**Hand-over note: carton carrier, after the site visit**

The customer runs a carton warehouse where people push trolleys from picking to packing. They want a low driverless carrier with a flat deck. Goods are set down loose on top and taken off at the other end. They plan on about 100 carriers a year.

What they need:
- Payload 500 kg on a 600 x 400 mm base set down in the middle, its centre of gravity up to 100 mm ahead of or behind it. The deck may tilt 2 degrees at most.
- No larger than 850 x 550 x 350 mm, and no heavier than 100 kg empty. It must turn on the spot in a 1 m aisle.
- 1 m/s fully laden, and at rest within 0.8 m once the brakes close.
- Level, dry concrete with cardboard dust. Joints stand up to 3 mm proud and must be crossed from a standstill. Dips go to 5 mm.
- Position comes from printed codes, 40 mm square, already on the floor.
- Their charging bays suit 51.2 V lithium packs. They have planned for 900 W per carrier while driving, and want two hours' driving per charge.
- One person must be able to push a dead carrier aside.
- The zone is closed to pedestrians, and ISO 3691-4 applies. The carrier must still stop for a person standing ahead or behind, and needs an emergency stop button.

Money: works cost about EUR 9,000 each, with no more than EUR 15,000 for all tooling.

Our side: we are a sheet-metal shop that builds automation. We have one welder and no floor space for large welding fixtures. The deburring drum takes parts up to 300 mm long.

The designer's answer:

**A light carrier that must pull a heavy load**

I plan on 80 kg for the carrier, so 580 kg rolls. At 2.5% rolling drag that asks 142 N, and pulling away at 0.25 m/s² adds 145 N. The 3 mm joint is harder. A 75 mm caster wheel needs 0.43 of its load as push to climb it. With 730 N on each leading caster, that is 2 x 730 x 0.43 + 142 = 770 N. At a friction of 0.4, the driven tyres must carry 1,930 N. The empty carrier weighs only 785 N. This conflict shapes the running gear.

**Two driven wheels in the middle, all wheels on springs**

One steered drive wheel with a fixed axle 270 mm behind the middle would swing the far corners round a 1.35 m circle. Two driven wheels on the middle axis, 400 mm apart, turn the body within 860 mm. A sprung caster stands at each corner.

Rigid mountings would let the driven tyres hang over a dip. A single preload spring strong enough for the joint would lift the empty carrier off its casters. So each drive wheel sits on a rocker with two springs, 63 mm above a pin that lies 130 mm behind the axle:
- A steel coil of 49 N/mm, compressed 9 mm, gives 441 x 63/130 = 214 N at the tyre when empty.
- A polyurethane spring of 1,000 N/mm just touches when empty. At the tyre it is worth 1,000 x (63/130)² = 235 N/mm.

Two tyres at 246 N/mm and four casters at 110 N/mm let the payload sink the body by 4,905/932 = 5.3 mm. Each tyre then carries about 1,550 N, which gives 1,240 N of grip together. In a 5 mm dip the body follows by 2.6 mm, and each tyre keeps about 970 N.

**The rocker**

The arm is 12 mm S355, laser-cut, then bored and tapped. Gearbox and wheel hub share one 50 mm pilot bore from opposite faces. A turned sleeve, 102 mm long, is welded through it and carries two plain bushes on a ground 20 mm pin. The wheel's middle lies 43 mm outside the sleeve's, which costs 1,550 x 43/82 = 810 N at each bush. A 12 mm wall across the bay takes the springs' thrust and gives the coil's M12 shoulder screw enough thread. The screw's head ends the wheel's fall, and a rubber buffer its rise.

**Fitting the drives between the tyres**

There are 360 mm between the tyres. Two in-line motors with brake and encoder, 155 mm each, would leave 50 mm for both gearboxes and hubs. Right-angle gearboxes lay the motors lengthwise instead.

A 400 W servo gives 1.27 x 20 x 0.9 = 23 N m at the wheel. Steady pulling away needs 11 N m. The 46 N m peak pushes with 1,230 N through both 150 mm wheels. At 3,000 rpm the carrier runs 1.18 m/s.

The gearbox shaft carries torque only. The wheel bolts to a C45 axle, turned, broached and ground, in two 6205 bearings. The outer one sees 1,550 x 30.5/19 = 2,490 N, good for about 20,000 hours at full speed. The hub housing is turned aluminium, with both seats in one bore.

**Plates that hold one another for welding**

A tube frame would need a large fixture and many brackets. I use 5 to 12 mm laser-cut plates whose tabs enter slots, so the chassis plugs together before it is welded. Most threads are tapped in the flat. The pivot bosses are reamed in line after welding. Plates over 300 mm have their edges brushed. Several plates serve left and right, some of them turned over.

The deck frame is 30 x 30 x 3 mm tube on four turned posts. The worst load stands near both deck ends with its centre 100 mm back. It puts 1,680 N on each rail 140 mm behind its post. Through the screw holes that gives 235,000/1,490 = 158 MPa, against 235. The deck plate is 6 mm aluminium; steel would add almost 9 kg. Its corners are cut by only 46 x 37 mm, as a cut of 84 x 68 mm would leave the corners of the customer's base overhanging by about 20 mm. The shell's corner facets start 244 mm up, so that its flat top covers the plate there.

**One skin, with a slot to see through**

An injection mould for a cover this size would not fit the tooling money. The shell is thermoformed from 6 mm ABS, which leaves about 3.5 mm. It needs 1 degree of draft, and its openings are routed. Its top lies on the deck plate, so the payload passes straight through it.

One laser scanner would leave an end blind. Two stand at opposite corners and look through 16 mm slots, 238 mm above the floor. Black laser-cut ABS liners close the space behind. Each end panel has a stop button: with one at the rear only, a person ahead would have to reach round the carrier. The end panels, battery box and mudguards are laser-cut and bent steel; the equipment trays are flat aluminium. The four light end caps are moulded in TPU.

The floor camera hangs on the turning axis, its lens 100 mm up. With the body sunk under its load, a 70 mm hole in the belly cover leaves a view about 88 mm long. The gearboxes narrow it to 73 mm crosswise when the carrier is empty, enough for a 40 mm code 16 mm to one side if it lies square, and 8 mm if turned 45 degrees.

**Energy and leads**

Steady driving takes 142 x 1.18/0.72 = 233 W, plus about 100 W for electronics. A bought 51.2 V, 20 Ah pack holds 1,024 Wh and lies low in the front half of the body. Power runs through a 40 A breaker and two contactors in series to the servo drivers. A small reserve battery and a key switch open the brakes of a dead carrier.

Motor leads hang in loops, because the rockers move. The light strips get current through spring pins, so no lead ties the shell down. A fan blows filtered air in against the dust.

**Building it and reaching it again**

The order is welded chassis, end panels, casters, rockers, electrics, trays, scanners, battery, deck, shell. The shell comes off with two screws and the deck frame with four. A drive wheel leaves sideways through a 160 mm arch once the shell and the bar across its foot are off. The filter lies behind the rear panel, which hangs in two keyholes and comes off with one screw. Changing the battery means taking off shell and deck. I accept that, because it charges through a socket.

**Against the brief**

- Payload 500 kg: met in the rails, for static load, and wheel bearings as worked above; fatigue at the rails' screw holes has to be worked out, and a loaded prototype is to be tested.
- Base 600 x 400 mm: met. At the corners the deck plate reaches almost 3 mm past the base, and the shell's flat top about 6 mm.
- Tilt: met. 490 N m over 32 kN m per radian gives 0.9 degrees, about 1 with the casters trailing, of the 2 allowed. The casters at the loaded end then reach the end of their 9 mm travel.
- Size: met, 757 x 488 x 315 mm over stop buttons and screw heads, within 850 x 550 x 350.
- Turning in 1 m: met, 860 mm.
- Mass: to be tested. The plan is 80 kg; the pieces as sized may come nearer 90.
- Speed: met, 1.18 m/s against 1.
- Stopping: met. The brakes' 690 N stop 580 kg in 0.58 m of the 0.8 m, below the estimated 1,030 N of grip with the load 100 mm ahead.
- 3 mm joint from rest: met with a centred load. The casters ask 770 N of 1,230 N; each driven tyre's own climb asks 1,550 x 0.021 + 71 x 0.072 = 38 N m of 46, and a friction of 0.34 of the 0.4. Missed with the load 100 mm ahead: an estimated 1,180 N is needed against 1,100 N of grip, so it wants a run-up. With it 100 mm behind, the rear casters ask about 1,070 N; to be tested. Stiffer polyurethane springs must shift load from casters to tyres; their rate has to be worked out, and costs some bearing life and motor torque.
- 5 mm dip: met with a centred load, with about 780 N of grip left for the 287 N of pulling away; to be tested with it 100 mm off centre.
- Cardboard dust: to be tested.
- Floor codes: view sufficient within those offsets; keeping to them and reading at speed to be tested.
- 51.2 V: met. 900 W: met in steady driving at about 330 W.
- Two hours: 2.5 hours from 80% of the charge; to be tested.
- Pushing by hand: 142 N laden, plus turning the gearboxes backwards; to be tested.
- Person ahead or behind: both ends are scanned at leg height; stopping in time is to be tested.
- Emergency stop button: met, with one at each end.
- ISO 3691-4: not met as drawn, the rest to be tested. The scanners see nothing below 238 mm, a wedge beside each flank is unseen, and there is no bumper. Turns are held to 40 degrees a second for this reason. The zone must stay closed to people. The scan plane must drop well below 200 mm, the thickness of the standard's lying test body. Each flank needs a pressure-sensitive edge within the (550 - 488)/2 = 31 mm left at each side; whether a turn stops within the edge's give is to be tested.
- Cost: not costed. Before release, the works cost has to be worked out against EUR 9,000, and the tools for shell and end caps against EUR 15,000. The formed shell, self-locating plates, shared left and right pieces and bought casters serve it.

**Next, as the model that follows has none of this yet**

1. Draw and test what protects people. This holds up release.
2. Size the springs and try the joint with the load off centre. This holds up release too.
3. Work out the costs, and the fatigue at the rails' screw holes. Release waits for these as well.

design.py (build123d, millimetres) builds the pieces and their assembly, and ends with product, the parts list, where each made piece names the folder of its shop programs. Its other words: bodies: what moves as one, the first standing still; joins: how the copies of a body hold; joints: a tree, each at 0 in the pose drawn; stops: copies that meet at the end of a range; couples: gears, screws, belts and cables; rolls: how it runs on the floor; springs: their two ends; cables: drawn only; order: each copy with the way it comes from, and how far; show: about six seconds of the product at work; along: threaded on before the wire is fixed; bends: pressed aside as the other moves; carries: the load of its use; yearly: how many are made in a year; spec: the ratings, loads, sizes and flows of such a product; drives: what moves each axis; tools: tool points with their payload; unit: two parts of one bought reducer or screw. Part 1 of 4:

FILE: design.py
"""Flat-deck warehouse carrier, 500 kg on the deck: a sprung caster at each corner, and on each side a drive wheel on a sprung rocker. The panel end, +x, is the rear."""

import functools
import math
import re

from build123d import *


# ---------------------------------------------------------------- shell
LENGTH, WIDTH, HEIGHT = 750, 480, 315
SKIRT_Z = 25
WALL = 3.5  # what forming leaves of a 6 mm sheet
DRAFT = 1  # upright walls lean in to leave the tool
BLEND = 14
CORNER = 33
BEVEL_HEIGHT, BEVEL_SIDE, BEVEL_END = 30, 18, 24
FACET_Z, FACET_TURN, FACET_LEAN, FACET_RADIUS = 244, 51, 21, 430  # high enough to leave the top flat over the payload's corners
SLOT_Z, SLOT_HEIGHT, SLOT_TIP_X, SLOT_TIP_RUN, SLOT_HEEL_RADIUS = 238, 16, 253, 18, 10
SLOT_TIP_RADIUS = 2  # left by the router bit
RECESS_WIDTH, RECESS_TOP, RECESS_RADIUS = 290, 166, 20
PORT_D, PORT_OFFSET = 9, 24
SKIRT_SCREW_Z = 33
SKIRT_HOLE_D = 7  # 1 of play each way, so that the shell comes to rest on the deck plate
KEY_X, KEY_D, KEY_LENGTH, KEY_HOLE_D = -180, 16, 14, 20  # lets the shell down one way round only

# ---------------------------------------------------------------- lights and slot liners
LIGHT_Z, LIGHT_HEIGHT, LIGHT_PROUD, LIGHT_LENGTH = 117, 12, 4, 640
LIGHT_TURN, LEAD_HOLE_D = 8, 6
LIGHT_WALL, TAPE_WIDTH, TAPE_T = 1.5, 8, 1.5
CONTACT_OUT, CONTACT_ASIDE, CONTACT_SIZE = 397, 100.5, (12, 20, 10)  # along and across the diagonal of a rear corner
LINER_X, LINER_Y, LINER_SCREW = 366, 231, (295, 219)
LINER_T, LINER_Z, LINER_HEIGHT, LINER_BEND, LINER_TAB_Y = 3, 223, 24, 10, (-90, 90)
LINER_BACK = ((255, 228), (273, 203), (273, -120), (255, -228))  # behind the scanner's outermost rays
FLOOR_REACH, ROOF_REACH, HEAD_HOLE_D, ACCESS_D = 375, 375, 76, 11  # both let the light contact pads past as the shell comes down

# ---------------------------------------------------------------- end panels
PANEL_T, PANEL_X, PANEL_HALF, CHEEK_ANGLE, CHEEK_LENGTH = 1.5, 344, 113, 43, 41
CHEEK_CUT = (18, 8)  # down and along each cheek, to clear the corners of the recess
VENT_AT, VENT_COUNT, VENT_PITCH, VENT_D = (-29, 72), (8, 8), (10, 9), 4
STOP_Y, STOP_Z, STOP_HEAD_D, STOP_HEAD_T, STOP_CROWN = 32, 96, 40, 10, 3
STOP_HOLE_D, STOP_KEY_WIDTH, STOP_KEY_TO = 22.3, 3.2, 24.1  # IEC 60947-5-1, 22 mm operator with its key notch
STOP_TRAVEL, STOP_BLOCK_SIZE = 4, (30, 40, 35)
STUD_Y, STUD_Z, STUD_WASHER_T = 35, 135, 1.6  # studs welded on the back of the front panel
HANG_Y, HANG_Z, PANEL_DROP = 65, 138, 10  # the rear panel hangs in two keyholes: with its screw out it drops, and draws out through the shell to bare the filter
NECK_D, NECK_PLAY, KNOB_D, KNOB_T = 5, 1.2, 12, 2  # of its keyhole studs; the play is before welding and coating
SOCKET_Z, POWER_Z, SERVICE_HOLE_D = 124, 148, 16.2  # in a cheek of the front panel
BREAKER_AT, BREAKER_SIZE, BREAKER_BOLTS, TOGGLE_SIZE = (-56, 72), (38, 63, 47), (0, 52), (30, 32)  # in the front panel
RELEASE_AT = (-56, 135)  # key switch that opens the brakes

# ---------------------------------------------------------------- chassis: laser-cut plates that tabs and slots hold in place for welding
PLATE_T, SHEET_T, PAD_T, BRIDGE_T, COVER_T = 5, 3, 8, 6, 2
TAB, TAB_PLAY, TAB_Z = 30, 0.2, 70
BASE_TAB_X, SHELF_TAB_X, BRIDGE_TAB_X = (-300, -140), (-305, -218), (0, 180, 290)
BASE_Z, WALL_Y, SIDE_Y, SIDE_HALF, WELL_X = 27, 83, 226, 240, 190  # inner faces of the walls
ARCH_X, NOTCH_X, NOTCH_Z, NOTCH_RADIUS, TIE_X, CAMERA_HOLE_D = 85, 45, 118, 40, 250, 70
BRIDGE_Z, BRIDGE_X, BRIDGE_ARM_Y, BRIDGE_BEAM_X = 147, 88, (72, 172), 96
HATCH_X, HATCH_SIZE, COVER_FRONT, COVER_BOLT = 184, (132, 124), -62, (-53, 60)
CASTER_X, CASTER_Y, CASTER_HEIGHT, CASTER_BOLTS, CASTER_PLATE = 270, 160, 105, 76, 100
CASTER_WHEEL_D, CASTER_TRAIL, CASTER_TWIN, CASTER_PLATE_T, CASTER_RACE, CASTER_HEAD = 75, 25, 21, 4, 7, 17
LINK_AT, LINK_T, LINK_SWING, CASTER_SPRING_X, CASTER_SPRING_SIZE = (-25, -63), 12, 10, 8, (20, 8.5, 32)  # each caster's wheels rise 9 on a sprung link
WHEEL_ARCH_D, ARCH_TOP, ARCH_FLAT, WING_Z = 160, 195, 40, 95  # each drive wheel comes out through its side plate
BAR_SIZE, BAR_BOLT = (212, 21), (95, 39)  # across the foot of each wheel arch
FRONT_POST_X, POST_D, POST_SPIGOT_D, POST_SPIGOT, POST_THREAD, POST_DRILLED = -240, 25, 12, 5, 18, 22
TUBE, TUBE_WALL, TUBE_RADIUS = 30, 3, 4
DECK_T, DECK_LENGTH, DECK_WIDTH, DECK_CUT_X, DECK_CUT_Y = 6, 676, 420, 46, 37  # carries a base of 600 x 400 out to its corners
CROSS_X, LUG_LEG, LUG_HOLE, RAIL_PORT_D, VENT_HOLE_D = 90, 45, 16, 15, 4
END_HALF, END_TOP = 100, 160
FAN_AT, FAN_SIZE, FAN_T, FAN_BOLTS, GUARD_T, GRID_T = (-30, 78), 80, 25, 71.5, 0.8, 5
MUDGUARD_WIDTH, MUDGUARD_Z, MUDGUARD_FOOT, MUDGUARD_SLANT = 50, 167, 24, 44
PAD_X, PAD_Z, PAD_LENGTH, PAD_HEIGHT, PAD_THICK, PAD_NOSE, PAD_RAMP = 185, 45, 70, 22, 6, 2.5, 10

BASE_TOP = BASE_Z + PLATE_T
END_X = PANEL_X - PLATE_T
WALL_OUT, SIDE_OUT = WALL_Y + PLATE_T, SIDE_Y + PLATE_T
BAY_Y = (WALL_OUT + SIDE_Y) / 2
SHELF_TOP, BRIDGE_TOP = CASTER_HEIGHT + PAD_T, BRIDGE_Z + BRIDGE_T
DECK_TOP = HEIGHT - WALL
RAIL_TOP = DECK_TOP - DECK_T
RAIL_Z = RAIL_TOP - TUBE
RAIL_LENGTH, CROSS_LENGTH = 2 * CASTER_X + TUBE, 2 * CASTER_Y - TUBE
LUG_X, LUG_Y = CASTER_X - TUBE / 2, CASTER_Y - TUBE / 2

# ---------------------------------------------------------------- rockers and drive units; lengths along the axle count from the arm's outer face
WHEEL_D, WHEEL_WIDTH, TRACK, TYRE_T = 150, 40, 400, 8
RIM_T, WEB_T, WHEEL_PILOT_D, WHEEL_PCD = 6, 8, 28, 44
PIVOT_X, PIVOT_Z, DROOP, BUMP = 130, 55, 3, 4.5  # the wheel falls 7 and rises 10; the pin is low, so that braking and pulling shift little load
ARM_Y, ARM_T, ARM_BELOW, ARM_ABOVE, ARM_BROW, ARM_HEEL_X, ARM_HEEL_RADIUS = 160, 12, 46, 52, 24, 160, 20
SPRING_Z, SPRING_LENGTH, SPRING_WALL_HEIGHT = 118, 40, 60  # both springs lie level, between the rocker's seat and a wall across the bay
SPRING_WALL_T = 12  # holds the spring rod's thread beyond its undercut
COIL_Y, COIL_D, COIL_WIRE, COIL_TURNS, COIL_FREE = 194, 26, 4, 5, 49  # 49 N/mm: keeps the tyre down when the carrier is empty
LOAD_SPRING_Y, LOAD_SPRING_D, LOAD_SPRING_STUD = 150, 50, (10, 10)  # 1000 N/mm: just touches when empty, and hands the tyre its share of the payload
SPRING_SEAT_T, SPRING_SEAT_Y, SPRING_SEAT_Z, SPRING_SEAT_NOTCH, ROD_SLOT = 6, (123, 209), (83, 143), 10, (21, 17)
ROD_D, ROD_LENGTH, ROD_HEAD, ROD_THREAD = 16, 50, (24, 11), (12, 18)  # ISO 7379 shoulder screw
PIN_D, PIN_PLAY, PIN_GROOVE_D, PIN_GROOVE_WIDTH, PIN_THREAD, PIN_DRILLED = 20, 0.04, 17, 6.5, 14, 18
BUSH_D, BUSH_LENGTH, BUSH_FLANGE_D, BUSH_FLANGE_T, END_FLOAT = 23, 21.5, 30, 1.5, 0.5  # ISO 3547 flanged bush
BOSS_D, BOSS_LENGTH, BOSS_HOLE_D, BOSS_SPIGOT, SLEEVE_HOLE_D = 40, 16, 30, 4, 34
BUFFER_REACH, BUFFER_D, BUFFER_HEIGHT = 116, 25, 10
PILOT_D, FLANGE_PCD, SHAFT_D, KEY_WIDTH, KEYWAY_TO = 50, 70, 14, 5, 9.3  # 60 mm servo flange, DIN 6885 key
KEYWAY_WIDTH = KEY_WIDTH + 0.05  # DIN 6885 sliding fit, D10 on an h9 key: each hub goes on by hand until its flange seats
GEAR_RATIO, MOTOR_SIZE, MOTOR_X, MOTOR_Y = 20, 60, 65, 50
BEARING_BORE, BEARING_D, BEARING_WIDTH, BEARING_GAP, BEARING_AT = 25, 52, 15, 4, 2  # 6205
HUB_D, HUB_FLANGE_D, HUB_FLANGE_T, HUB_LENGTH, HUB_SPIGOT, HUB_PCD = 64, 92, 8, 42, 5, 76
OUTER_SHOULDER_D, INNER_SHOULDER_D = 45, 31
BORE_GROOVE_D, BORE_GROOVE_WIDTH, SHAFT_GROOVE_D, SHAFT_GROOVE_WIDTH = 55, 2.15, 23.9, 1.3  # DIN 472 52, DIN 471 25
AXLE_START, AXLE_FLANGE_D, AXLE_FLANGE_T, AXLE_KEYED, AXLE_RELIEF_D = -4, 56, 8, 30, 20
LEAD_IN = 0.5
FOOT_HOLE_D = 6  # for M5 across two bends

AXLE_Z = WHEEL_D / 2
SPRING_X = WELL_X - SPRING_LENGTH
SLEEVE_Y = WALL_OUT + BOSS_LENGTH + END_FLOAT + BUSH_FLANGE_T
SLEEVE_LENGTH = 2 * (BAY_Y - SLEEVE_Y)
PIN_LENGTH = SIDE_Y - WALL_OUT + 2 * BOSS_SPIGOT
BEARINGS_END = BEARING_AT + 2 * BEARING_WIDTH + BEARING_GAP
WHEEL_FACE = (TRACK + WHEEL_WIDTH) / 2 - ARM_Y
WHEEL_SEAT = WHEEL_FACE - WEB_T

# ---------------------------------------------------------------- battery, trays and what they carry
BATTERY_X, BATTERY_SIZE, MAT_T = -158, (216, 150, 190), 4
STRAP_AT, STRAP_PAD_T, STRAP_PAD_LENGTH, STRAP_GAP = (-212, 108), 8, 130, 5.5  # foam, squeezed by a third
BOX_PLAY, BOX_HEIGHT, BOX_BOLTS, STRAP_WIDTH = 0.5, 60, (160, 100), 30
CONVERTER_X, RESERVE_X, BAY_BOLTS = -167, -129, 100
DRIVER_X, DRIVER_SIZE, DRIVER_BOLTS = 194, (70, 110, 34), (82, 70)
RESISTOR_X, RESISTOR_PITCH, RESISTOR_SIZE, RESISTOR_BOLTS = 300, 50, (50, 29, 16), (40, 21)
TRAY_T, TRAY_FRONT, TRAY_REAR, TRAY_RIGHT, TRAY_LEFT, TRAY_BOLT_X, TRAY_BOLT_Y, TRAY_SPACER = 3, -42, 112, -134, 222, (-28, 85), 124, 55
COMPUTER_AT, COMPUTER_BOLTS = (35, -72), (138, 50)
ROUTER_AT, ROUTER_BOLTS = (35, 194), (104, 0)
SPEAKER_AT, SPEAKER_BOLTS, SPEAKER_HOLE_D = (-118, -131), (0, 64), 44  # sounds down through the base plate
IMU_AT, IMU_BOLTS = (-14, 12), (36, 0)
INTERFACE_AT, INTERFACE_SIZE = (52, 72), (110, 70)
CABLE_HOLE_AT, CABLE_HOLE_D = (78, 6), 40
BOARD_T, BOARD_EDGE, STANDOFF = 1.6, 4, 10
CAMERA_SIZE, LENS_Z, CAMERA_BRACKET_WIDTH, CAMERA_BOLTS, HANGER_BOLT_X = 29, 100, 36, 20, 37
RING_SIZE, RING_SHIFT, RING_HOLE_D, RING_BOLT = (60, 34), -13, 18, (-21, 11)
POWER_TRAY_X, POWER_TRAY_SIZE, POWER_TRAY_BOLTS = 181, (170, 152), (156, 130)
POWER_BOARD_AT, POWER_BOARD_SIZE = (143, 0), (68, 130)
DIN_X, DIN_LENGTH, DIN_BOLT_Y, DIN_WIDTH, DIN_HEIGHT = 222, 150, 50, 35, 7.5  # IEC 60715 top hat rail
SCANNER_AT, SCANNER_SIZE, SCANNER_BEAM, SCANNER_BOLTS = (320, 155), (80, 80, 95), 67, (28, 56)  # rear left and front right
SCANNER_FEET, SCANNER_PLATE = ((-51, -30), (-51, 30), (0, -48), (0, 48)), (80, 112)  # from the scanner's axis

BATTERY_Z = BASE_TOP + PANEL_T + MAT_T
STRAP_Z = BATTERY_Z + BATTERY_SIZE[2] + STRAP_GAP
TRAY_Z = BRIDGE_TOP + TRAY_SPACER
TRAY_TOP = TRAY_Z + TRAY_T
DIN_Z = BRIDGE_TOP + TRAY_T
SCANNER_Z = SLOT_Z - SCANNER_BEAM
RING_SEAT_Z = LENS_Z - SHEET_T - 1

# ---------------------------------------------------------------- fasteners
CLEAR = {3: 3.4, 4: 4.5, 5: 5.5, 6: 6.6, 8: 9}
PITCH = {3: 0.5, 4: 0.7, 5: 0.8, 6: 1, 8: 1.25, 10: 1.5, 12: 1.75}
SUNK_HEAD = 2.24  # ISO 10642, times the thread
CLINCH_HOLE, STANDOFF_HOLE = 5.4, 4.2

SIDES = (1, -1)
QUARTERS = ((1, 1), (-1, 1), (-1, -1), (1, -1))
UP = (Align.CENTER, Align.CENTER, Align.MIN)
DOWN = (Align.CENTER, Align.CENTER, Align.MAX)


def lean(z):
    """How far the shell's upright walls have come in at height z."""
    return (z - SKIRT_Z) * math.tan(math.radians(DRAFT))


def grid(pitch, at=(0, 0)):
    """The corners of a hole pattern; a pitch of 0 leaves a pair."""
    return list(dict.fromkeys((at[0] + sx * pitch[0] / 2, at[1] + sy * pitch[1] / 2) for sx, sy in QUARTERS))


def ring(pcd, start=0):
    """Four places on a bolt circle."""
    return [(pcd / 2 * math.cos(math.radians(start + a)), pcd / 2 * math.sin(math.radians(start + a))) for a in range(0, 360, 90)]


def board_holes(size, at=(0, 0)):
    return grid((size[0] - 2 * BOARD_EDGE, size[1] - 2 * BOARD_EDGE), at)


def folded(points, t, radius):
    """Section of a bent strip, t thick about the line through points; radius is the inner one."""
    with BuildSketch(mode=Mode.PRIVATE) as section:
        with BuildLine():
            FilletPolyline(*points, radius=radius + t / 2)
        trace(line_width=t)
    return section.sketch


def tube_section():
    with BuildSketch(mode=Mode.PRIVATE) as section:
        RectangleRounded(TUBE, TUBE, TUBE_RADIUS)
        RectangleRounded(TUBE - 2 * TUBE_WALL, TUBE - 2 * TUBE_WALL, TUBE_RADIUS - TUBE_WALL, mode=Mode.SUBTRACT)
    return section.sketch


def rims(part, diameter, *heights):
    """The round edges of that diameter about Z at those heights."""
    return [e for e in part.edges().filter_by(GeomType.CIRCLE) if abs(2 * e.radius - diameter) < 0.1 and math.hypot(e.arc_center.X, e.arc_center.Y) < 0.1 and any(abs(e.arc_center.Z - z) < 0.01 for z in heights)]


# ================================================================ skin
@functools.cache
def skin(inset=0, drop=0):
    """The body's outer form as one solid, or the same moved in by inset and carried on below the skirt by drop."""
    bevel_z = HEIGHT - BEVEL_HEIGHT
    with BuildPart(mode=Mode.PRIVATE) as body:
        with BuildSketch(Plane.XY.offset(SKIRT_Z - drop)) as plan:
            Rectangle(LENGTH, WIDTH)
            chamfer(plan.vertices(), CORNER)
            if inset:
                offset(amount=-inset - lean(SKIRT_Z - drop), kind=Kind.INTERSECTION)
        extrude(amount=HEIGHT - inset - SKIRT_Z + drop, taper=DRAFT)
        for s in SIDES:  # bevels round the deck
            split(bisect_by=Plane((0, s * (WIDTH / 2 - lean(bevel_z)), bevel_z), z_dir=(0, s * BEVEL_HEIGHT, BEVEL_SIDE)).offset(-inset), keep=Keep.BOTTOM)
            split(bisect_by=Plane((s * (LENGTH / 2 - lean(bevel_z)), 0, bevel_z), z_dir=(s * BEVEL_HEIGHT, 0, BEVEL_END)).offset(-inset), keep=Keep.BOTTOM)
        for sx, sy in QUARTERS:  # crowned corner facets
            foot = (sx * ((LENGTH - CORNER) / 2 - lean(FACET_Z)), sy * ((WIDTH - CORNER) / 2 - lean(FACET_Z)), FACET_Z)
            out = Vector(sx * math.cos(math.radians(FACET_TURN)), sy * math.sin(math.radians(FACET_TURN)), 0)
            with BuildSketch(Plane(foot, x_dir=out, z_dir=out.cross(Vector(0, 0, 1)))):
                with Locations((-20, 60)):
                    Rectangle(160, 180)
                with PolarLocations(FACET_RADIUS, 1, 180 + FACET_LEAN, rotate=False):
                    Circle(FACET_RADIUS - inset, mode=Mode.SUBTRACT)
            extrude(amount=150, both=True, mode=Mode.SUBTRACT)
        fillet([e for e in body.edges() if e.center().Z > SKIRT_Z + 1], BLEND - inset)
    return body.part


SIDE_END_X = LENGTH / 2 - CORNER - lean(LIGHT_Z) * math.tan(math.radians(22.5))  # where a side meets its corner at the light strip
LEAD_X = SIDE_END_X + LIGHT_TURN * math.cos(math.radians(45))
PORTS_Z = (SLOT_Z + PORT_OFFSET, SLOT_Z - PORT_OFFSET)


def slot_outline(s):
    """The scan slot of one end, seen from the side."""
    top, bottom = SLOT_Z + SLOT_HEIGHT / 2, SLOT_Z - SLOT_HEIGHT / 2
    with BuildSketch(mode=Mode.PRIVATE) as slot:
        Polygon((s * SLOT_TIP_X, top), (s * (SLOT_TIP_X + SLOT_TIP_RUN), bottom), (s * LENGTH, bottom), (s * LENGTH, top), align=None)
        for point, radius in (((s * (SLOT_TIP_X + SLOT_TIP_RUN), bottom, 0), SLOT_HEEL_RADIUS), ((s * SLOT_TIP_X, top, 0), SLOT_TIP_RADIUS)):
            fillet(slot.vertices().sort_by_distance(point)[0], radius)
    return slot.sketch


def make_shell():
    outside, inside = skin(), skin(WALL, 10)
    with BuildPart() as shell:
        add(outside)
        add(inside, mode=Mode.SUBTRACT)
        for s in SIDES:
            extrude(Plane.XZ * slot_outline(s), WIDTH, both=True, mode=Mode.SUBTRACT)
        with BuildSketch(Plane.YZ):  # openings for both end panels
            RectangleRounded(RECESS_WIDTH, 2 * RECESS_TOP, RECESS_RADIUS)
        extrude(amount=LENGTH, both=True, mode=Mode.SUBTRACT)
        with BuildSketch(Plane.YZ):  # ports of the two rear sensors
            with Locations(*[(0, z) for z in PORTS_Z]):
                Circle(PORT_D / 2)
        extrude(amount=LENGTH, mode=Mode.SUBTRACT)
        with BuildSketch(Plane.XZ):  # skirt screws and the light strips' leads
            with Locations((0, SKIRT_SCREW_Z)):
                Circle(SKIRT_HOLE_D / 2)
            with Locations((LEAD_X, LIGHT_Z)):
                Circle(LEAD_HOLE_D / 2)
        extrude(amount=WIDTH, both=True, mode=Mode.SUBTRACT)
    return shell.part


def make_shell_key():
    """Origin: in the face that is cemented under the shell's top."""
    with BuildPart() as key:
        Cylinder(KEY_D / 2, KEY_LENGTH, align=DOWN)
        chamfer(rims(key, KEY_D, -KEY_LENGTH), 4)
    return key.part


SCANNER_PLACES = [(SCANNER_AT[0] + x, SCANNER_AT[1] + y) for x, y in SCANNER_FEET]
LINER_PLACES = [LINER_SCREW, *((x, -y) for x, y in (LINER_SCREW, SCANNER_PLACES[2]))]


def liner_plate(reach, hole_d):
    """Floor or roof of the black pocket behind a scan slot; its corners are cut back to reach. Origin: on its underside, over the turning centre."""
    tip, first_bend, second_bend, _ = ((x - LINER_T, y) for x, y in LINER_BACK)
    turn = math.radians(FACET_TURN)
    side_x, end_y = (reach - LINER_Y * math.sin(turn)) / math.cos(turn), (reach - LINER_X * math.cos(turn)) / math.sin(turn)
    with BuildPart(mode=Mode.PRIVATE) as plate:
        with BuildSketch() as outline:
            Polygon((tip[0] - 2, LINER_Y), first_bend, second_bend, (tip[0], -LINER_Y), (side_x, -LINER_Y), (LINER_X, -end_y), (LINER_X, end_y), (side_x, LINER_Y), align=None)
            fillet([v for v in outline.vertices() if v.X > side_x - 1], BLEND)
            with Locations(*[(first_bend[0] + LINER_T / 2, y) for y in LINER_TAB_Y]):
                Rectangle(2 * LINER_T + TAB_PLAY, TAB + TAB_PLAY, mode=Mode.SUBTRACT)
            with Locations(SCANNER_AT):
                Circle(HEAD_HOLE_D / 2, mode=Mode.SUBTRACT)
        extrude(amount=LINER_T)
        with Locations(*LINER_PLACES):
            Hole(hole_d / 2)
    return plate.part


def make_liner_floor():
    return liner_plate(FLOOR_REACH, CLEAR[5])


def make_liner_roof():
    return liner_plate(ROOF_REACH, ACCESS_D)


def make_liner_wall():
    """Origin: level with its lower edge, over the turning centre."""
    with BuildPart() as wall:
        extrude(folded(LINER_BACK, LINER_T, LINER_BEND), LINER_HEIGHT, dir=(0, 0, 1))
        with Locations(*[(LINER_BACK[1][0], y, LINER_HEIGHT / 2) for y in LINER_TAB_Y]):
            Box(LINER_T, TAB, LINER_HEIGHT + 2 * LINER_T - 1)
    return wall.part


def make_light_diffuser():
    """Opal channel. Origin: the middle of its open side, which lies on the shell; it stands out along y."""
    with BuildPart() as channel:
        with BuildSketch(Plane.YZ) as section:
            Rectangle(LIGHT_PROUD, LIGHT_HEIGHT, align=(Align.MIN, Align.CENTER))
            fillet(section.vertices().group_by(Axis.X)[-1], LIGHT_WALL)
            Rectangle(LIGHT_PROUD - LIGHT_WALL, LIGHT_HEIGHT - 2 * LIGHT_WALL, align=(Align.MIN, Align.CENTER), mode=Mode.SUBTRACT)
        extrude(amount=LIGHT_LENGTH / 2, both=True)
    return channel.part


def round_corner(start, turn, t):
    """Plan of a layer t thick on the shell's side: from x = start to the corner, and turn further round it."""
    run = math.cos(math.radians(45))
    corner = Vector(SIDE_END_X + t / 2 * math.tan(math.radians(22.5)), t / 2)
    return folded([(start, t / 2), corner, (SIDE_END_X + (turn + t / 2) * run, (t / 2 - turn) * run)], t, BLEND)


def make_light_end_cap():
    """Origin: where it meets the diffuser."""
    flush = Pos(-LIGHT_LENGTH / 2, 0)
    with BuildPart() as cap:
        extrude(flush * round_corner(LIGHT_LENGTH / 2, LIGHT_TURN + 1, LIGHT_PROUD), LIGHT_HEIGHT / 2, both=True)
        extrude(flush * round_corner(LIGHT_LENGTH / 2 - 1, LIGHT_TURN - 0.5, LIGHT_PROUD - LIGHT_WALL), LIGHT_HEIGHT / 2 - LIGHT_WALL, both=True, mode=Mode.SUBTRACT)
    return cap.part


def make_led_tape():
    with BuildPart() as tape:
        extrude(round_corner(0, LIGHT_TURN - 1, TAPE_T), TAPE_WIDTH / 2, both=True)
        mirror(about=Plane.YZ)
    return tape.part


def cheek(s, z=0):
    """Plane on the outer face of a panel's cheek, half way along it, in the panel's coordinates."""
    a = math.radians(CHEEK_ANGLE)
    along, normal = Vector(math.sin(a), s * math.cos(a), 0), Vector(math.cos(a), -s * math.sin(a), 0)
    return Plane(Vector(PANEL_T / 2, s * PANEL_HALF, z) + along * CHEEK_LENGTH / 2 + normal * PANEL_T / 2, x_dir=(0, 0, 1), z_dir=normal)


def end_panel():
    """Recess with two slanted cheeks and a roof. Origin: on its back, on the floor below its middle."""
    t, a = PANEL_T, math.radians(CHEEK_ANGLE)
    reach, flare = CHEEK_LENGTH * math.sin(a), CHEEK_LENGTH * math.cos(a)
    top, root, roofed = RECESS_TOP - 2 * t, PANEL_HALF - 2, 1 - CHEEK_CUT[1] / CHEEK_LENGTH
    with BuildPart(mode=Mode.PRIVATE) as panel:
        plan = [(t / 2 + reach, PANEL_HALF + flare), (t / 2, PANEL_HALF), (t / 2, -PANEL_HALF), (t / 2 + reach, -PANEL_HALF - flare)]
        extrude(Plane.XY.offset(SKIRT_Z) * folded(plan, t, t), top - SKIRT_Z, dir=(0, 0, 1))
        for s in SIDES:
            with BuildSketch(cheek(s, top)):
                tip = -s * CHEEK_LENGTH / 2
                Polygon((0, tip), (-CHEEK_CUT[0], tip), (0, tip + s * CHEEK_CUT[1]), align=None)
            extrude(amount=2 * t, both=True, mode=Mode.SUBTRACT)
        extrude(Plane.XZ * folded([(t / 2, top), (t / 2, RECESS_TOP + t / 2), (3 * t, RECESS_TOP + t / 2)], t, t), root, both=True)
        with BuildSketch(Plane.XY.offset(RECESS_TOP)):
            Polygon((3 * t, root), (3 * t, -root), (t + roofed * reach, -root - roofed * flare), (t + roofed * reach, root + roofed * flare), align=None)
        extrude(amount=t)
        with Locations(Plane.YZ.offset(t)):
            with Locations((0, SKIRT_SCREW_Z)):
                Hole(CLEAR[5] / 2, t)
    return panel.part


def make_rear_panel():
    blank = end_panel()
    with BuildPart() as panel:
        add(blank)
        with BuildSketch(Plane.YZ):
            with Locations(VENT_AT):
                with GridLocations(*VENT_PITCH, *VENT_COUNT):
                    Circle(VENT_D / 2)
            with Locations((STOP_Y, STOP_Z)):
                Circle(STOP_HOLE_D / 2)
                Rectangle(STOP_KEY_WIDTH, STOP_KEY_TO - STOP_HOLE_D / 2, align=(Align.CENTER, Align.MIN))
        extrude(amount=PANEL_T, mode=Mode.SUBTRACT)
    return panel.part


def make_front_panel():
    blank = end_panel()
    with BuildPart() as panel:
        add(blank)
        with Locations(cheek(-1, SOCKET_Z), cheek(-1, POWER_Z)):  # charge socket and power button
            Hole(SERVICE_HOLE_D / 2, PANEL_T)
        with BuildSketch(Plane.YZ):  # battery breaker, brake release and stop button
            with Locations(BREAKER_AT):
                RectangleRounded(TOGGLE_SIZE[0] + 1, TOGGLE_SIZE[1] + 1, 1)
            with Locations(*grid(BREAKER_BOLTS, BREAKER_AT)):
                Circle(CLEAR[3] / 2)
            with Locations(RELEASE_AT):
                Circle(SERVICE_HOLE_D / 2)
            with Locations((STOP_Y, STOP_Z)):
                Circle(STOP_HOLE_D / 2)
                Rectangle(STOP_KEY_WIDTH, STOP_KEY_TO - STOP_HOLE_D / 2, align=(Align.CENTER, Align.MIN))
        extrude(amount=PANEL_T, mode=Mode.SUBTRACT)
    return panel.part


NECK_LENGTH = PLATE_T + NECK_PLAY


def make_keyhole_stud():
    """Origin: in the end that is welded to the rear panel."""
    with BuildPart() as stud:
        Cylinder(NECK_D / 2, NECK_LENGTH, align=UP)
        with Locations((0, 0, NECK_LENGTH)):
            Cylinder(KNOB_D / 2, KNOB_T, align=UP)
        chamfer(rims(stud, KNOB_D, NECK_LENGTH), LEAD_IN)
    return stud.part


def make_skirt_pad():
    """Rubber section whose ramp leads the skirt down over it. Origin: the middle of its back's lower edge; it stands out along y."""
    with BuildPart() as pad:
        with BuildSketch(Plane.YZ):
            Polygon((0, 0), (PAD_THICK, 0), (PAD_THICK, PAD_HEIGHT - PAD_RAMP), (PAD_NOSE, PAD_HEIGHT), (0, PAD_HEIGHT), align=None)
        extrude(amount=PAD_LENGTH / 2, both=True)
    return pad.part


# ================================================================ chassis
def both(points):
    """Places on the left, and their twins on the right."""
    return [(x, s * y) for s in SIDES for x, y in points]


def tabs(places, through, turn=0):
    """Adds tabs on a plate's edge; they end 1 short of the far face of the plate that they enter."""
    with Locations(*places):
        Rectangle(TAB, 2 * (through - 1), rotation=turn)


def slots(places, turn=0, t=PLATE_T):
    with Locations(*places):
        Rectangle(TAB + TAB_PLAY, t + TAB_PLAY, rotation=turn, mode=Mode.SUBTRACT)


def rear_slots():
    """For the spring wall and the rear caster's pad, which span the bay between inner wall and side plate."""
    slots([(WELL_X + SPRING_WALL_T / 2, BRIDGE_Z - SPRING_WALL_HEIGHT / 2)], 90, SPRING_WALL_T)
    slots([(CASTER_X, CASTER_HEIGHT + PAD_T / 2)], 0, PAD_T)


def holes(*patterns):
    """Holes through a plate: (diameter, places)."""
    for d, places in patterns:
        with Locations(*places):
            Hole(d / 2)


WALL_MID, SIDE_MID, WELL_MID, BASE_MID = WALL_Y + PLATE_T / 2, SIDE_Y + PLATE_T / 2, -WELL_X - PLATE_T / 2, BASE_Z + PLATE_T / 2
BAY_HOLES = both(grid((0, BAY_BOLTS), (CONVERTER_X, BAY_Y))) + grid((0, BAY_BOLTS), (RESERVE_X, BAY_Y))
BOX_HOLES, SPEAKER_HOLES = grid(BOX_BOLTS, (BATTERY_X, 0)), grid(SPEAKER_BOLTS, SPEAKER_AT)
COVER_HOLES = both([COVER_BOLT]) + both([(TIE_X, COVER_BOLT[1])])
MUDGUARD_BOLT_X = (-ARCH_X - MUDGUARD_FOOT / 2 - 2, BRIDGE_X + MUDGUARD_FOOT / 2)
MUDGUARD_HOLES = [both([(x, TRACK / 2)]) for x in MUDGUARD_BOLT_X]
POST_X = (FRONT_POST_X, PIVOT_X)  # by the front casters, and over the rockers' pins
BUFFER_PLACES = both([(PIVOT_X - BUFFER_REACH, ARM_Y - ARM_T / 2)])
TRAY_BOLTS = both([(x, TRAY_BOLT_Y) for x in TRAY_BOLT_X])
POWER_TRAY_HOLES = grid(POWER_TRAY_BOLTS, (POWER_TRAY_X, 0))
DRIVER_HOLES = both(grid(DRIVER_BOLTS, (DRIVER_X, BAY_Y)))
RESISTOR_PLACES = [(RESISTOR_X, k * RESISTOR_PITCH) for k in (1, -1, 0)]  # left brake, right brake, precharge
RESISTOR_HOLES = [hole for place in RESISTOR_PLACES for hole in grid(RESISTOR_BOLTS, place)[::2]]
FAN_HOLES = grid((FAN_BOLTS, FAN_BOLTS), FAN_AT)
BAR_HOLES = [(s * BAR_BOLT[0], BAR_BOLT[1]) for s in SIDES]

# the tapped holes of each plate: (thread, places)
BASE_THREADS = ((5, BAY_HOLES), (4, BOX_HOLES + SPEAKER_HOLES + COVER_HOLES[:2] + MUDGUARD_HOLES[0]))
SHELF_THREADS = ((8, grid((CASTER_BOLTS, CASTER_BOLTS), (-CASTER_X, CASTER_Y))), (5, [STRAP_AT, *((-x, y) for x, y in (*SCANNER_PLACES, LINER_SCREW))]))
BRIDGE_THREADS = ((6, BUFFER_PLACES), (5, TRAY_BOLTS + POWER_TRAY_HOLES + SCANNER_PLACES + LINER_PLACES), (4, DRIVER_HOLES + MUDGUARD_HOLES[1]), (3, RESISTOR_HOLES))
TIE_THREADS = ((4, COVER_HOLES[2:]),)
SKIRT_THREADS = ((5, [(0, SKIRT_SCREW_Z)]),)
REAR_WALL_THREADS = (*SKIRT_THREADS, (4, FAN_HOLES))
PAD_THREADS = ((8, grid((CASTER_BOLTS, CASTER_BOLTS))),)
SIDE_THREADS = ((5, BAR_HOLES),)
SPRING_WALL_THREADS = ((LOAD_SPRING_STUD[0], [(LOAD_SPRING_Y, SPRING_Z)]), (ROD_THREAD[0], [(COIL_Y, SPRING_Z)]))


def make_base_plate():
    """Floor of the battery bay and of the converters' bays. Origin: level with its underside, over the turning centre."""
    with BuildPart() as plate:
        with BuildSketch():
            with Locations((-END_X, 0)):
                Rectangle(END_X - NOTCH_X, 2 * WALL_OUT, align=(Align.MIN, Align.CENTER))
                RectangleRounded(12, 14, 3, mode=Mode.SUBTRACT)  # room for the panel screw's tip
            with Locations((-ARCH_X, 0)):
                Rectangle(WELL_X + PLATE_T - ARCH_X, 2 * SIDE_Y, align=(Align.MAX, Align.CENTER))
            tabs(both([(BASE_TAB_X[1], SIDE_Y)]), PLATE_T)
            slots(both([(x, WALL_MID) for x in BASE_TAB_X]))
            slots(both([(WELL_MID, BAY_Y)]), 90)
        extrude(amount=PLATE_T)
        holes((SPEAKER_HOLE_D, [SPEAKER_AT]), *BASE_THREADS)
    return plate.part


def make_inner_wall():
    """Parts the middle bay from wheel and casters; a gearbox passes through its notch. Origin: on the floor under the axle; y is up."""
    rise = BRIDGE_Z - CASTER_HEIGHT
    with BuildPart() as wall:
        with BuildSketch() as outline:
            Polygon((-END_X, BASE_TOP), (-NOTCH_X, BASE_TOP), (-NOTCH_X, NOTCH_Z), (NOTCH_X, NOTCH_Z), (NOTCH_X, BASE_Z), (END_X, BASE_Z), (END_X, BRIDGE_Z),
                    (COVER_FRONT, BRIDGE_Z), (COVER_FRONT - rise, CASTER_HEIGHT), (-END_X, CASTER_HEIGHT), align=None)
            fillet([v for v in outline.vertices() if abs(v.Y - NOTCH_Z) < 0.1], NOTCH_RADIUS)
            tabs([(x, BASE_TOP) for x in BASE_TAB_X], PLATE_T)
            tabs([(x, CASTER_HEIGHT) for x in SHELF_TAB_X], PAD_T)
            tabs([(x, BRIDGE_Z) for x in BRIDGE_TAB_X], BRIDGE_T)
            tabs([(s * END_X, TAB_Z) for s in SIDES], PLATE_T, 90)
            slots([(TIE_X, BASE_MID)])
            rear_slots()
        extrude(amount=PLATE_T)
        holes((BOSS_HOLE_D, [(PIVOT_X, PIVOT_Z)]))
    return wall.part


def make_side_plate():
    """Arches over the drive wheel. Origin: on the floor under the axle; y is up."""
    rise, wing = ARCH_TOP - CASTER_HEIGHT, CASTER_X + CASTER_PLATE / 2
    with BuildPart() as plate:
        with BuildSketch() as outline:
            Polygon((-SIDE_HALF, BASE_Z), (SIDE_HALF, BASE_Z), (SIDE_HALF, WING_Z), (wing, WING_Z), (wing, BRIDGE_Z), (BRIDGE_X, BRIDGE_Z),
                    (ARCH_FLAT, ARCH_TOP), (-ARCH_FLAT, ARCH_TOP), (-ARCH_FLAT - rise, CASTER_HEIGHT), (-SIDE_HALF, CASTER_HEIGHT), align=None)
            fillet(outline.vertices().group_by(Axis.Y)[0] + outline.vertices().group_by(Axis.Y)[-1], 20)
            fillet(outline.vertices().sort_by_distance((SIDE_HALF, WING_Z, 0))[0], PLATE_T)
            SlotCenterToCenter(2 * AXLE_Z, WHEEL_ARCH_D, rotation=90, mode=Mode.SUBTRACT)
            tabs([(SHELF_TAB_X[1], CASTER_HEIGHT)], PAD_T)
            tabs([(BRIDGE_TAB_X[1], BRIDGE_Z)], BRIDGE_T)
            slots([(BASE_TAB_X[1], BASE_MID)])
            slots([(WELL_MID, TAB_Z)], 90)
            rear_slots()
        extrude(amount=PLATE_T)
        holes((BOSS_HOLE_D, [(PIVOT_X, PIVOT_Z)]), *SIDE_THREADS)
    return plate.part


def make_arch_bar():
    """Ties the feet of a wheel arch, and takes the skirt screw. Origin: in its back, on the floor under the axle; y is up."""
    with BuildPart() as bar:
        with BuildSketch():
            with Locations((0, BASE_Z)):
                RectangleRounded(*BAR_SIZE, 3, align=(Align.CENTER, Align.MIN))
        extrude(amount=PLATE_T)
        with Locations(*[(x, z, PLATE_T) for x, z in BAR_HOLES]):
            CounterSinkHole(CLEAR[5] / 2, 5 * SUNK_HEAD / 2, PLATE_T, 90)
        holes(*SKIRT_THREADS)
    return bar.part


def make_spring_wall():
    """Takes the thrust of a rocker's springs, and is welded from behind; turned round, it serves on the right. Origin: on the floor in the centre plane; x is outward and y up."""
    middle = BRIDGE_Z - SPRING_WALL_HEIGHT / 2
    with BuildPart() as wall:
        with BuildSketch():
            with Locations((BAY_Y, middle)):
                Rectangle(SIDE_Y - WALL_OUT, SPRING_WALL_HEIGHT)
            tabs([(WALL_OUT, middle), (SIDE_Y, middle)], PLATE_T, 90)
        extrude(amount=SPRING_WALL_T)
        holes(*SPRING_WALL_THREADS)
    return wall.part


def make_caster_pad():
    """Roof of a rear caster's well; turned over, it serves on the right. Origin: on its underside, on the caster's axis."""
    with BuildPart() as pad:
        with BuildSketch():
            with Locations((0, BAY_Y - CASTER_Y)):
                Rectangle(CASTER_PLATE, SIDE_Y - WALL_OUT)
            tabs([(0, y - CASTER_Y) for y in (WALL_OUT, SIDE_Y)], PLATE_T)
        extrude(amount=PAD_T)
        holes(*PAD_THREADS)
    return pad.part


def make_cross_wall():
    """Back of a front caster's well. Origin: on the floor below its middle; x is outward and y up."""
    with BuildPart() as wall:
        with BuildSketch():
            with Locations((0, BASE_TOP)):
                Rectangle(SIDE_Y - WALL_OUT, CASTER_HEIGHT - BASE_TOP, align=(Align.CENTER, Align.MIN))
            tabs([(0, BASE_TOP)], PLATE_T)
            tabs([(0, CASTER_HEIGHT)], PAD_T)
            tabs([(SIDE_Y - BAY_Y, TAB_Z)], PLATE_T, 90)
        extrude(amount=PLATE_T)
    return wall.part


def make_floor_tie():
    """Holds the lower edges of the inner walls apart. Origin: level with its underside, over the turning centre."""
    with BuildPart() as tie:
        with BuildSketch():
            with Locations((TIE_X, 0)):
                Rectangle(TAB, 2 * (WALL_OUT - 1))
        extrude(amount=PLATE_T)
        holes(*TIE_THREADS)
    return tie.part


def make_caster_shelf():
    """Roof of a front caster's well; turned over, it serves on the right. Origin: level with its underside, over the turning centre."""
    with BuildPart() as shelf:
        with BuildSketch() as outline:
            with Locations((-END_X, WALL_Y)):
                Rectangle(END_X - WELL_X, SIDE_OUT - WALL_Y, align=Align.MIN)
            chamfer(outline.vertices().sort_by_distance((-END_X, SIDE_OUT, 0))[0], 20)
            slots([*((x, WALL_MID) for x in SHELF_TAB_X), (SHELF_TAB_X[1], SIDE_MID)])
            slots([(WELL_MID, BAY_Y)], 90)
        extrude(amount=PAD_T)
        holes((POST_SPIGOT_D + TAB_PLAY, [(FRONT_POST_X, CASTER_Y)]), *SHELF_THREADS)
    return shelf.part


def make_bridge_plate():
    """Roof of the rockers' bays: it takes the rear posts' load into the walls, and carries the power parts. Origin: level with its underside, over the turning centre."""
    inner, outer = BRIDGE_ARM_Y
    with BuildPart() as plate:
        with BuildSketch() as outline:
            Polygon((END_X, 0), (END_X, SIDE_OUT), (BRIDGE_X, SIDE_OUT), (BRIDGE_X, outer), (-NOTCH_X, outer), (-NOTCH_X, inner), (BRIDGE_BEAM_X, inner), (BRIDGE_BEAM_X, 0), align=None)
            with Locations(Rot(0, 0, 45) * Pos(CONTACT_OUT + CONTACT_SIZE[0] / 2, -CONTACT_ASIDE)):  # ear for a light contact
                Rectangle(40, CONTACT_SIZE[1], align=(Align.MAX, Align.CENTER))
            fillet([v for v in outline.vertices() if v.X < BRIDGE_BEAM_X + 1 and 0 < v.Y < SIDE_Y], 6)
            mirror(about=Plane.XZ)
            with Locations((HATCH_X, 0)):  # over the motors' plugs
                RectangleRounded(*HATCH_SIZE, 10, mode=Mode.SUBTRACT)
            slots(both([*((x, WALL_MID) for x in BRIDGE_TAB_X), (BRIDGE_TAB_X[1], SIDE_MID)]))
        extrude(amount=BRIDGE_T)
        holes((POST_SPIGOT_D + TAB_PLAY, both([(PIVOT_X, CASTER_Y)])), *BRIDGE_THREADS)
    return plate.part


STUD_PLACES, HANG_PLACES = grid((2 * STUD_Y, 0), (0, STUD_Z)), grid((2 * HANG_Y, 0), (0, HANG_Z))


def end_wall(window_at, window_size, *patterns):
    """Carries an end panel. Origin: on its outer face, on the floor below its middle; y is up."""
    with BuildPart(mode=Mode.PRIVATE) as wall:
        with BuildSketch():
            with Locations((0, SKIRT_Z)):
                RectangleRounded(2 * END_HALF, END_TOP - SKIRT_Z, PLATE_T, align=(Align.CENTER, Align.MIN))
            with Locations(window_at):
                RectangleRounded(window_size[0] + 5, window_size[1] + 5, 3, mode=Mode.SUBTRACT)
            slots([(s * WALL_MID, TAB_Z) for s in SIDES], 90)
        extrude(amount=-PLATE_T)
        holes(*patterns)
    return wall.part


def make_rear_wall():
    """The filter lies in its bore; the stop button's contacts drop with the panel, and leave through its window."""
    blank = end_wall((STOP_Y, STOP_Z - PANEL_DROP / 2), (STOP_BLOCK_SIZE[0], STOP_BLOCK_SIZE[1] + PANEL_DROP), (FAN_SIZE - 4, [FAN_AT]), *REAR_WALL_THREADS)
    with BuildPart() as wall:
        add(blank)
        with BuildSketch():  # keyholes
            with Locations(*[(y, z - PANEL_DROP) for y, z in HANG_PLACES]):
                Circle((KNOB_D + 1) / 2)
                SlotCenterPoint((0, PANEL_DROP / 2), (0, PANEL_DROP), CLEAR[6])
        extrude(amount=-PLATE_T, mode=Mode.SUBTRACT)
    return wall.part


def make_front_wall():
    return end_wall(BREAKER_AT, BREAKER_SIZE, (SERVICE_HOLE_D + 10, [RELEASE_AT]), (STOP_HOLE_D + 12, [(STOP_Y, STOP_Z)]), (CLEAR[6], STUD_PLACES), *SKIRT_THREADS)


def make_belly_cover():
    """Shuts the motors' bay from below. Origin: level with its underside, over the turning centre."""
    with BuildPart() as cover:
        with BuildSketch():
            with Locations((COVER_FRONT, 0)):
                RectangleRounded(END_X - 1 - COVER_FRONT, 2 * WALL_OUT, 5, align=(Align.MIN, Align.CENTER))
        extrude(amount=COVER_T)
        holes((CAMERA_HOLE_D, [(0, 0)]), (CLEAR[5], COVER_HOLES))
    return cover.part


def make_mudguard():
    """Keeps what a tyre throws out of the electrics. Origin: on the floor under the middle of the wheel."""
    t, x = PANEL_T, -ARCH_X - 1
    low, high, drop = BASE_TOP + t / 2, BRIDGE_TOP + t / 2, MUDGUARD_Z - BRIDGE_TOP - t / 2
    line = [(x - MUDGUARD_FOOT, low), (x, low), (x, MUDGUARD_Z - MUDGUARD_SLANT), (x + MUDGUARD_SLANT, MUDGUARD_Z), (BRIDGE_X - drop, MUDGUARD_Z), (BRIDGE_X, high), (BRIDGE_X + MUDGUARD_FOOT, high)]
    with BuildPart() as guard:
        extrude(Plane.XZ * folded(line, t, t), MUDGUARD_WIDTH / 2, both=True)
        holes((CLEAR[5], [(px, 0) for px in MUDGUARD_BOLT_X]))
    return guard.part


def post(foot_z):
    """Its thread takes a deck screw, or an eyebolt to lift the carrier by. Origin: its shoulder."""
    length = RAIL_Z - foot_z
    with BuildPart(mode=Mode.PRIVATE) as part:
        Cylinder(POST_D / 2, length, align=UP)
        Cylinder(POST_SPIGOT_D / 2, POST_SPIGOT, align=DOWN)
        chamfer(rims(part, POST_D, length) + rims(part, POST_SPIGOT_D, -POST_SPIGOT), LEAD_IN)
        with Locations((0, 0, length)):
            Hole(8 / 2, POST_THREAD)
            Hole((8 - PITCH[8]) / 2, POST_DRILLED)
    return part.part


def make_front_post():
    return post(SHELF_TOP)


def make_rear_post():
    return post(BRIDGE_TOP)


def make_deck_rail():
    """Origin: the middle of its underside."""
    with BuildPart() as rail:
        extrude(Plane.YZ * Pos(0, TUBE / 2) * tube_section(), RAIL_LENGTH / 2, both=True)
        with Locations(*[(x, 0) for x in POST_X]):
            Hole(CLEAR[8] / 2)
            with Locations((0, 0, TUBE)):  # the post screws drop through the upper wall
                Hole(RAIL_PORT_D / 2, TUBE_WALL + 1)
    return rail.part

def make_cross_member():
    """Origin: the middle of its underside."""
    with BuildPart() as member:
        extrude(Plane.XZ * Pos(0, TUBE / 2) * tube_section(), CROSS_LENGTH / 2, both=True)
        with Locations((0, 0, TUBE_WALL)):  # vent for welding
            Hole(VENT_HOLE_D / 2, TUBE_WALL)
    return member.part


def make_deck_lug():
    """Gusset in a corner of the deck frame. Origin: that corner."""
    with BuildPart() as lug:
        with BuildSketch():
            Polygon((6, 0), (LUG_LEG, 0), (LUG_LEG, 8), (8, LUG_LEG), (0, LUG_LEG), (0, 6), align=None)
        extrude(amount=PAD_T)
        with Locations((LUG_HOLE, LUG_HOLE)):
            Hole(6 / 2)
    return lug.part


DECK_BOLTS = grid((2 * (LUG_X - LUG_HOLE), 2 * (LUG_Y - LUG_HOLE)))
POST_PLACES = [place for x in POST_X for place in both([(x, CASTER_Y)])]


def make_deck_plate():
    x, y = DECK_LENGTH / 2, DECK_WIDTH / 2
    with BuildPart() as plate:
        with BuildSketch() as outline:
            Polygon((x, 0), (x, y - DECK_CUT_Y), (x - DECK_CUT_X, y), (0, y), (0, 0), align=None)
            mirror(about=Plane.YZ)
            mirror(about=Plane.XZ)
            fillet(outline.vertices(), 15)
        extrude(amount=DECK_T)
        with Locations(*[(px, py, DECK_T) for px, py in DECK_BOLTS]):
            CounterSinkHole(CLEAR[6] / 2, 6 * SUNK_HEAD / 2, DECK_T, 90)
        with Locations(*POST_PLACES):  # over the post screws: plate and frame lift off as one
            Hole(RAIL_PORT_D / 2)
        with Locations((KEY_X, 0)):
            Hole(KEY_HOLE_D / 2)
    return plate.part


# ================================================================ rockers and drive units: z runs outward along the axle
SINK_D, SINK_DEPTH = 10, 5.5  # counterbores of the gearbox screws


def arm_blank(hand, pilot_d):
    """A rocker arm as the laser leaves it, stepped for the spring seat. Origin: on the axle, in its outer face; y is up, and the pin lies toward hand * x."""
    step, back = SPRING_SEAT_Z[0] + SPRING_SEAT_NOTCH - AXLE_Z, SPRING_X - SPRING_SEAT_T
    corners = [(-ARM_BELOW, -ARM_BELOW), (ARM_HEEL_X, -ARM_BELOW), (ARM_HEEL_X, PIVOT_Z - AXLE_Z), (SPRING_X, step), (back, step), (back, ARM_ABOVE),
               (ARM_BROW - ARM_BELOW, ARM_ABOVE), (-ARM_BELOW, ARM_ABOVE - ARM_BROW)]
    with BuildPart(mode=Mode.PRIVATE) as blank:
        with BuildSketch() as outline:
            Polygon(*corners, align=None)
            for corner, radius in ((corners[0], ARM_BELOW), (corners[1], ARM_HEEL_RADIUS)):
                fillet(outline.vertices().sort_by_distance((*corner, 0))[0], radius)
        extrude(amount=-ARM_T)
        holes((pilot_d, [(0, 0)]), (SLEEVE_HOLE_D, [(PIVOT_X, PIVOT_Z - AXLE_Z)]))
        if hand < 0:
            mirror(about=Plane.YZ, mode=Mode.REPLACE)
    return blank.part


def rocker_arm(hand):
    blank = arm_blank(hand, PILOT_D)
    with BuildPart(mode=Mode.PRIVATE) as arm:
        add(blank)
        chamfer(rims(arm, PILOT_D, 0, -ARM_T), LEAD_IN)
        with Locations(*ring(FLANGE_PCD, 45)):
            CounterBoreHole(CLEAR[5] / 2, SINK_D / 2, SINK_DEPTH)
        holes((6, ring(HUB_PCD)))
    return arm.part


def make_left_rocker_arm():
    return rocker_arm(-1)


def make_right_rocker_arm():
    return rocker_arm(1)


def make_spring_seat():
    """Straddles the arm's step; turned round, it serves on the right. Origin: on the floor in the centre plane; x is outward and y up."""
    (inner, outer), (bottom, top) = SPRING_SEAT_Y, SPRING_SEAT_Z
    with BuildPart() as seat:
        with BuildSketch():
            with Locations((inner, bottom)):
                RectangleRounded(outer - inner, top - bottom, 8, align=Align.MIN)
            with Locations((ARM_Y - ARM_T / 2, bottom)):
                Rectangle(ARM_T + TAB_PLAY, 2 * SPRING_SEAT_NOTCH, mode=Mode.SUBTRACT)
            with Locations((COIL_Y, SPRING_Z)):  # the seat swings on the rod
                SlotOverall(*ROD_SLOT, rotation=90, mode=Mode.SUBTRACT)
        extrude(amount=SPRING_SEAT_T)
    return seat.part


def make_preload_spring():
    return washer(COIL_D, COIL_D - 2 * COIL_WIRE, SPRING_LENGTH)


SLEEVE_SHOULDER, SLEEVE_FIT_D = ARM_Y - ARM_T - SLEEVE_Y, SLEEVE_HOLE_D - TAB_PLAY


def make_pivot_sleeve():
    """Welded through the arm, then reamed for its bushes. Origin: its inner end."""
    with BuildPart() as sleeve:
        Cylinder(BOSS_D / 2, SLEEVE_SHOULDER, align=UP)
        Cylinder(SLEEVE_FIT_D / 2, SLEEVE_LENGTH, align=UP)
        Hole(BUSH_D / 2)
        chamfer(rims(sleeve, BUSH_D, 0, SLEEVE_LENGTH) + rims(sleeve, BOSS_D, 0) + rims(sleeve, SLEEVE_FIT_D, SLEEVE_LENGTH), LEAD_IN)
    return sleeve.part


BOSS_FIT_D = BOSS_HOLE_D - TAB_PLAY


def make_pivot_boss():
    """Welded to a wall, then reamed in line with its twin. Origin: its shoulder; the set screw comes from +x."""
    with BuildPart() as boss:
        Cylinder(BOSS_D / 2, BOSS_LENGTH, align=UP)
        Cylinder(BOSS_FIT_D / 2, BOSS_SPIGOT, align=DOWN)
        Hole(PIN_D / 2)
        chamfer(rims(boss, PIN_D, -BOSS_SPIGOT, BOSS_LENGTH) + rims(boss, BOSS_D, BOSS_LENGTH) + rims(boss, BOSS_FIT_D, -BOSS_SPIGOT), LEAD_IN)
        with Locations(Plane((BOSS_D / 2, 0, BOSS_LENGTH / 2), z_dir=(1, 0, 0))):
            Hole(6 / 2, BOSS_D / 2)
    return boss.part


PIN_FIT_D, PIN_GROOVE_AT, PIN_CHAMFER = PIN_D - PIN_PLAY, BOSS_SPIGOT + BOSS_LENGTH / 2, 1


def make_pivot_pin():
    """A set screw bears in each groove; the thread in its outer end is for drawing it. Origin: its inner end."""
    with BuildPart() as pin:
        Cylinder(PIN_FIT_D / 2, PIN_LENGTH, align=UP)
        chamfer(rims(pin, PIN_FIT_D, 0, PIN_LENGTH), PIN_CHAMFER)
        with BuildSketch(Plane.XY.offset(PIN_GROOVE_AT), Plane.XY.offset(PIN_LENGTH - PIN_GROOVE_AT)):
            Circle(PIN_D)
            Circle(PIN_GROOVE_D / 2, mode=Mode.SUBTRACT)
        extrude(amount=PIN_GROOVE_WIDTH / 2, both=True, mode=Mode.SUBTRACT)
        with Locations((0, 0, PIN_LENGTH)):
            Hole(6 / 2, PIN_THREAD)
            Hole((6 - PITCH[6]) / 2, PIN_DRILLED)
    return pin.part


SPIGOT_D = PILOT_D - 0.04


def make_hub_housing():
    with BuildPart() as hub:
        Cylinder(HUB_D / 2, HUB_LENGTH, align=UP)
        Cylinder(HUB_FLANGE_D / 2, HUB_FLANGE_T, align=UP)
        Cylinder(SPIGOT_D / 2, HUB_SPIGOT, align=DOWN)
        Hole(OUTER_SHOULDER_D / 2)
        with Locations((0, 0, BEARING_AT)):
            Cylinder(BEARING_D / 2, HUB_LENGTH, align=UP, mode=Mode.SUBTRACT)
        with Locations((0, 0, BEARINGS_END)):
            Cylinder(BORE_GROOVE_D / 2, BORE_GROOVE_WIDTH, align=UP, mode=Mode.SUBTRACT)
        chamfer(rims(hub, BEARING_D, HUB_LENGTH) + rims(hub, HUB_D, HUB_LENGTH) + rims(hub, SPIGOT_D, -HUB_SPIGOT) + rims(hub, HUB_FLANGE_D, 0, HUB_FLANGE_T), LEAD_IN)
        with Locations(*ring(HUB_PCD)):
            Hole(CLEAR[6] / 2)
    return hub.part


SEAT_D, AXLE_PILOT_D, AXLE_END = BEARING_BORE + 0.01, WHEEL_PILOT_D - 0.04, WHEEL_FACE - 1  # k6 bearing seat


def make_axle():
    with BuildPart() as axle:
        for d, start, end in ((SEAT_D, AXLE_START, BEARINGS_END), (INNER_SHOULDER_D, BEARINGS_END, WHEEL_SEAT), (AXLE_FLANGE_D, WHEEL_SEAT - AXLE_FLANGE_T, WHEEL_SEAT), (AXLE_PILOT_D, WHEEL_SEAT, AXLE_END)):
            with Locations((0, 0, start)):
                Cylinder(d / 2, end - start, align=UP)
        with BuildSketch(Plane.XY.offset(BEARING_AT)):  # circlip groove
            Circle(BEARING_BORE)
            Circle(SHAFT_GROOVE_D / 2, mode=Mode.SUBTRACT)
        extrude(amount=-SHAFT_GROOVE_WIDTH, mode=Mode.SUBTRACT)
        Hole(SHAFT_D / 2)
        with Locations((0, 0, AXLE_START + AXLE_KEYED)):
            Cylinder(AXLE_RELIEF_D / 2, AXLE_END, align=UP, mode=Mode.SUBTRACT)
        chamfer(rims(axle, SEAT_D, AXLE_START) + rims(axle, SHAFT_D, AXLE_START) + rims(axle, AXLE_PILOT_D, AXLE_END) + rims(axle, AXLE_FLANGE_D, WHEEL_SEAT, WHEEL_SEAT - AXLE_FLANGE_T), LEAD_IN)
        with BuildSketch(Plane.XY.offset(AXLE_START)):
            Rectangle(KEYWAY_TO, KEYWAY_WIDTH, align=(Align.MIN, Align.CENTER))
        extrude(amount=AXLE_KEYED, mode=Mode.SUBTRACT)
        with Locations(*ring(WHEEL_PCD, 45)):
            Hole(6 / 2)
    return axle.part


OUTER_SPACER, INNER_SPACER = (BEARING_D - 0.2, OUTER_SHOULDER_D), (INNER_SHOULDER_D, BEARING_BORE + 0.2)  # outside, bore


def washer(outside, bore, t):
    with BuildPart(mode=Mode.PRIVATE) as part:
        Cylinder(outside / 2, t, align=UP)
        Hole(bore / 2)
    return part.part


def make_outer_spacer():
    return washer(*OUTER_SPACER, BEARING_GAP)


def make_inner_spacer():
    return washer(*INNER_SPACER, BEARING_GAP)


# ================================================================ battery holder, trays and brackets
BOX_INSIDE = (BATTERY_SIZE[0] + 2 * BOX_PLAY, BATTERY_SIZE[1] + 2 * BOX_PLAY)


def make_battery_box():
    t = PANEL_T
    with BuildPart() as box:
        for plane, (span, width) in ((Plane.XZ, BOX_INSIDE), (Plane.YZ, BOX_INSIDE[::-1])):
            half = (span + t) / 2
            extrude(plane * folded([(-half, BOX_HEIGHT), (-half, t / 2), (half, t / 2), (half, BOX_HEIGHT)], t, t), width / 2 - 2 * t, both=True)
        with Locations(*grid(BOX_BOLTS)):
            Hole(CLEAR[4] / 2)
    return box.part


def make_battery_mat():
    with BuildPart() as mat:
        with BuildSketch():
            RectangleRounded(BATTERY_SIZE[0] - 4, BATTERY_SIZE[1] - 4, 6)
            with Locations(*grid(BOX_BOLTS)):
                Circle(8, mode=Mode.SUBTRACT)
            RectangleRounded(BOX_BOLTS[0] - 40, BOX_BOLTS[1] - 20, 10, mode=Mode.SUBTRACT)
        extrude(amount=MAT_T)
    return mat.part


def make_retainer_pad():
    with BuildPart() as pad:
        with BuildSketch():
            RectangleRounded(STRAP_WIDTH, STRAP_PAD_LENGTH, 3)
        extrude(amount=STRAP_PAD_T)
    return pad.part
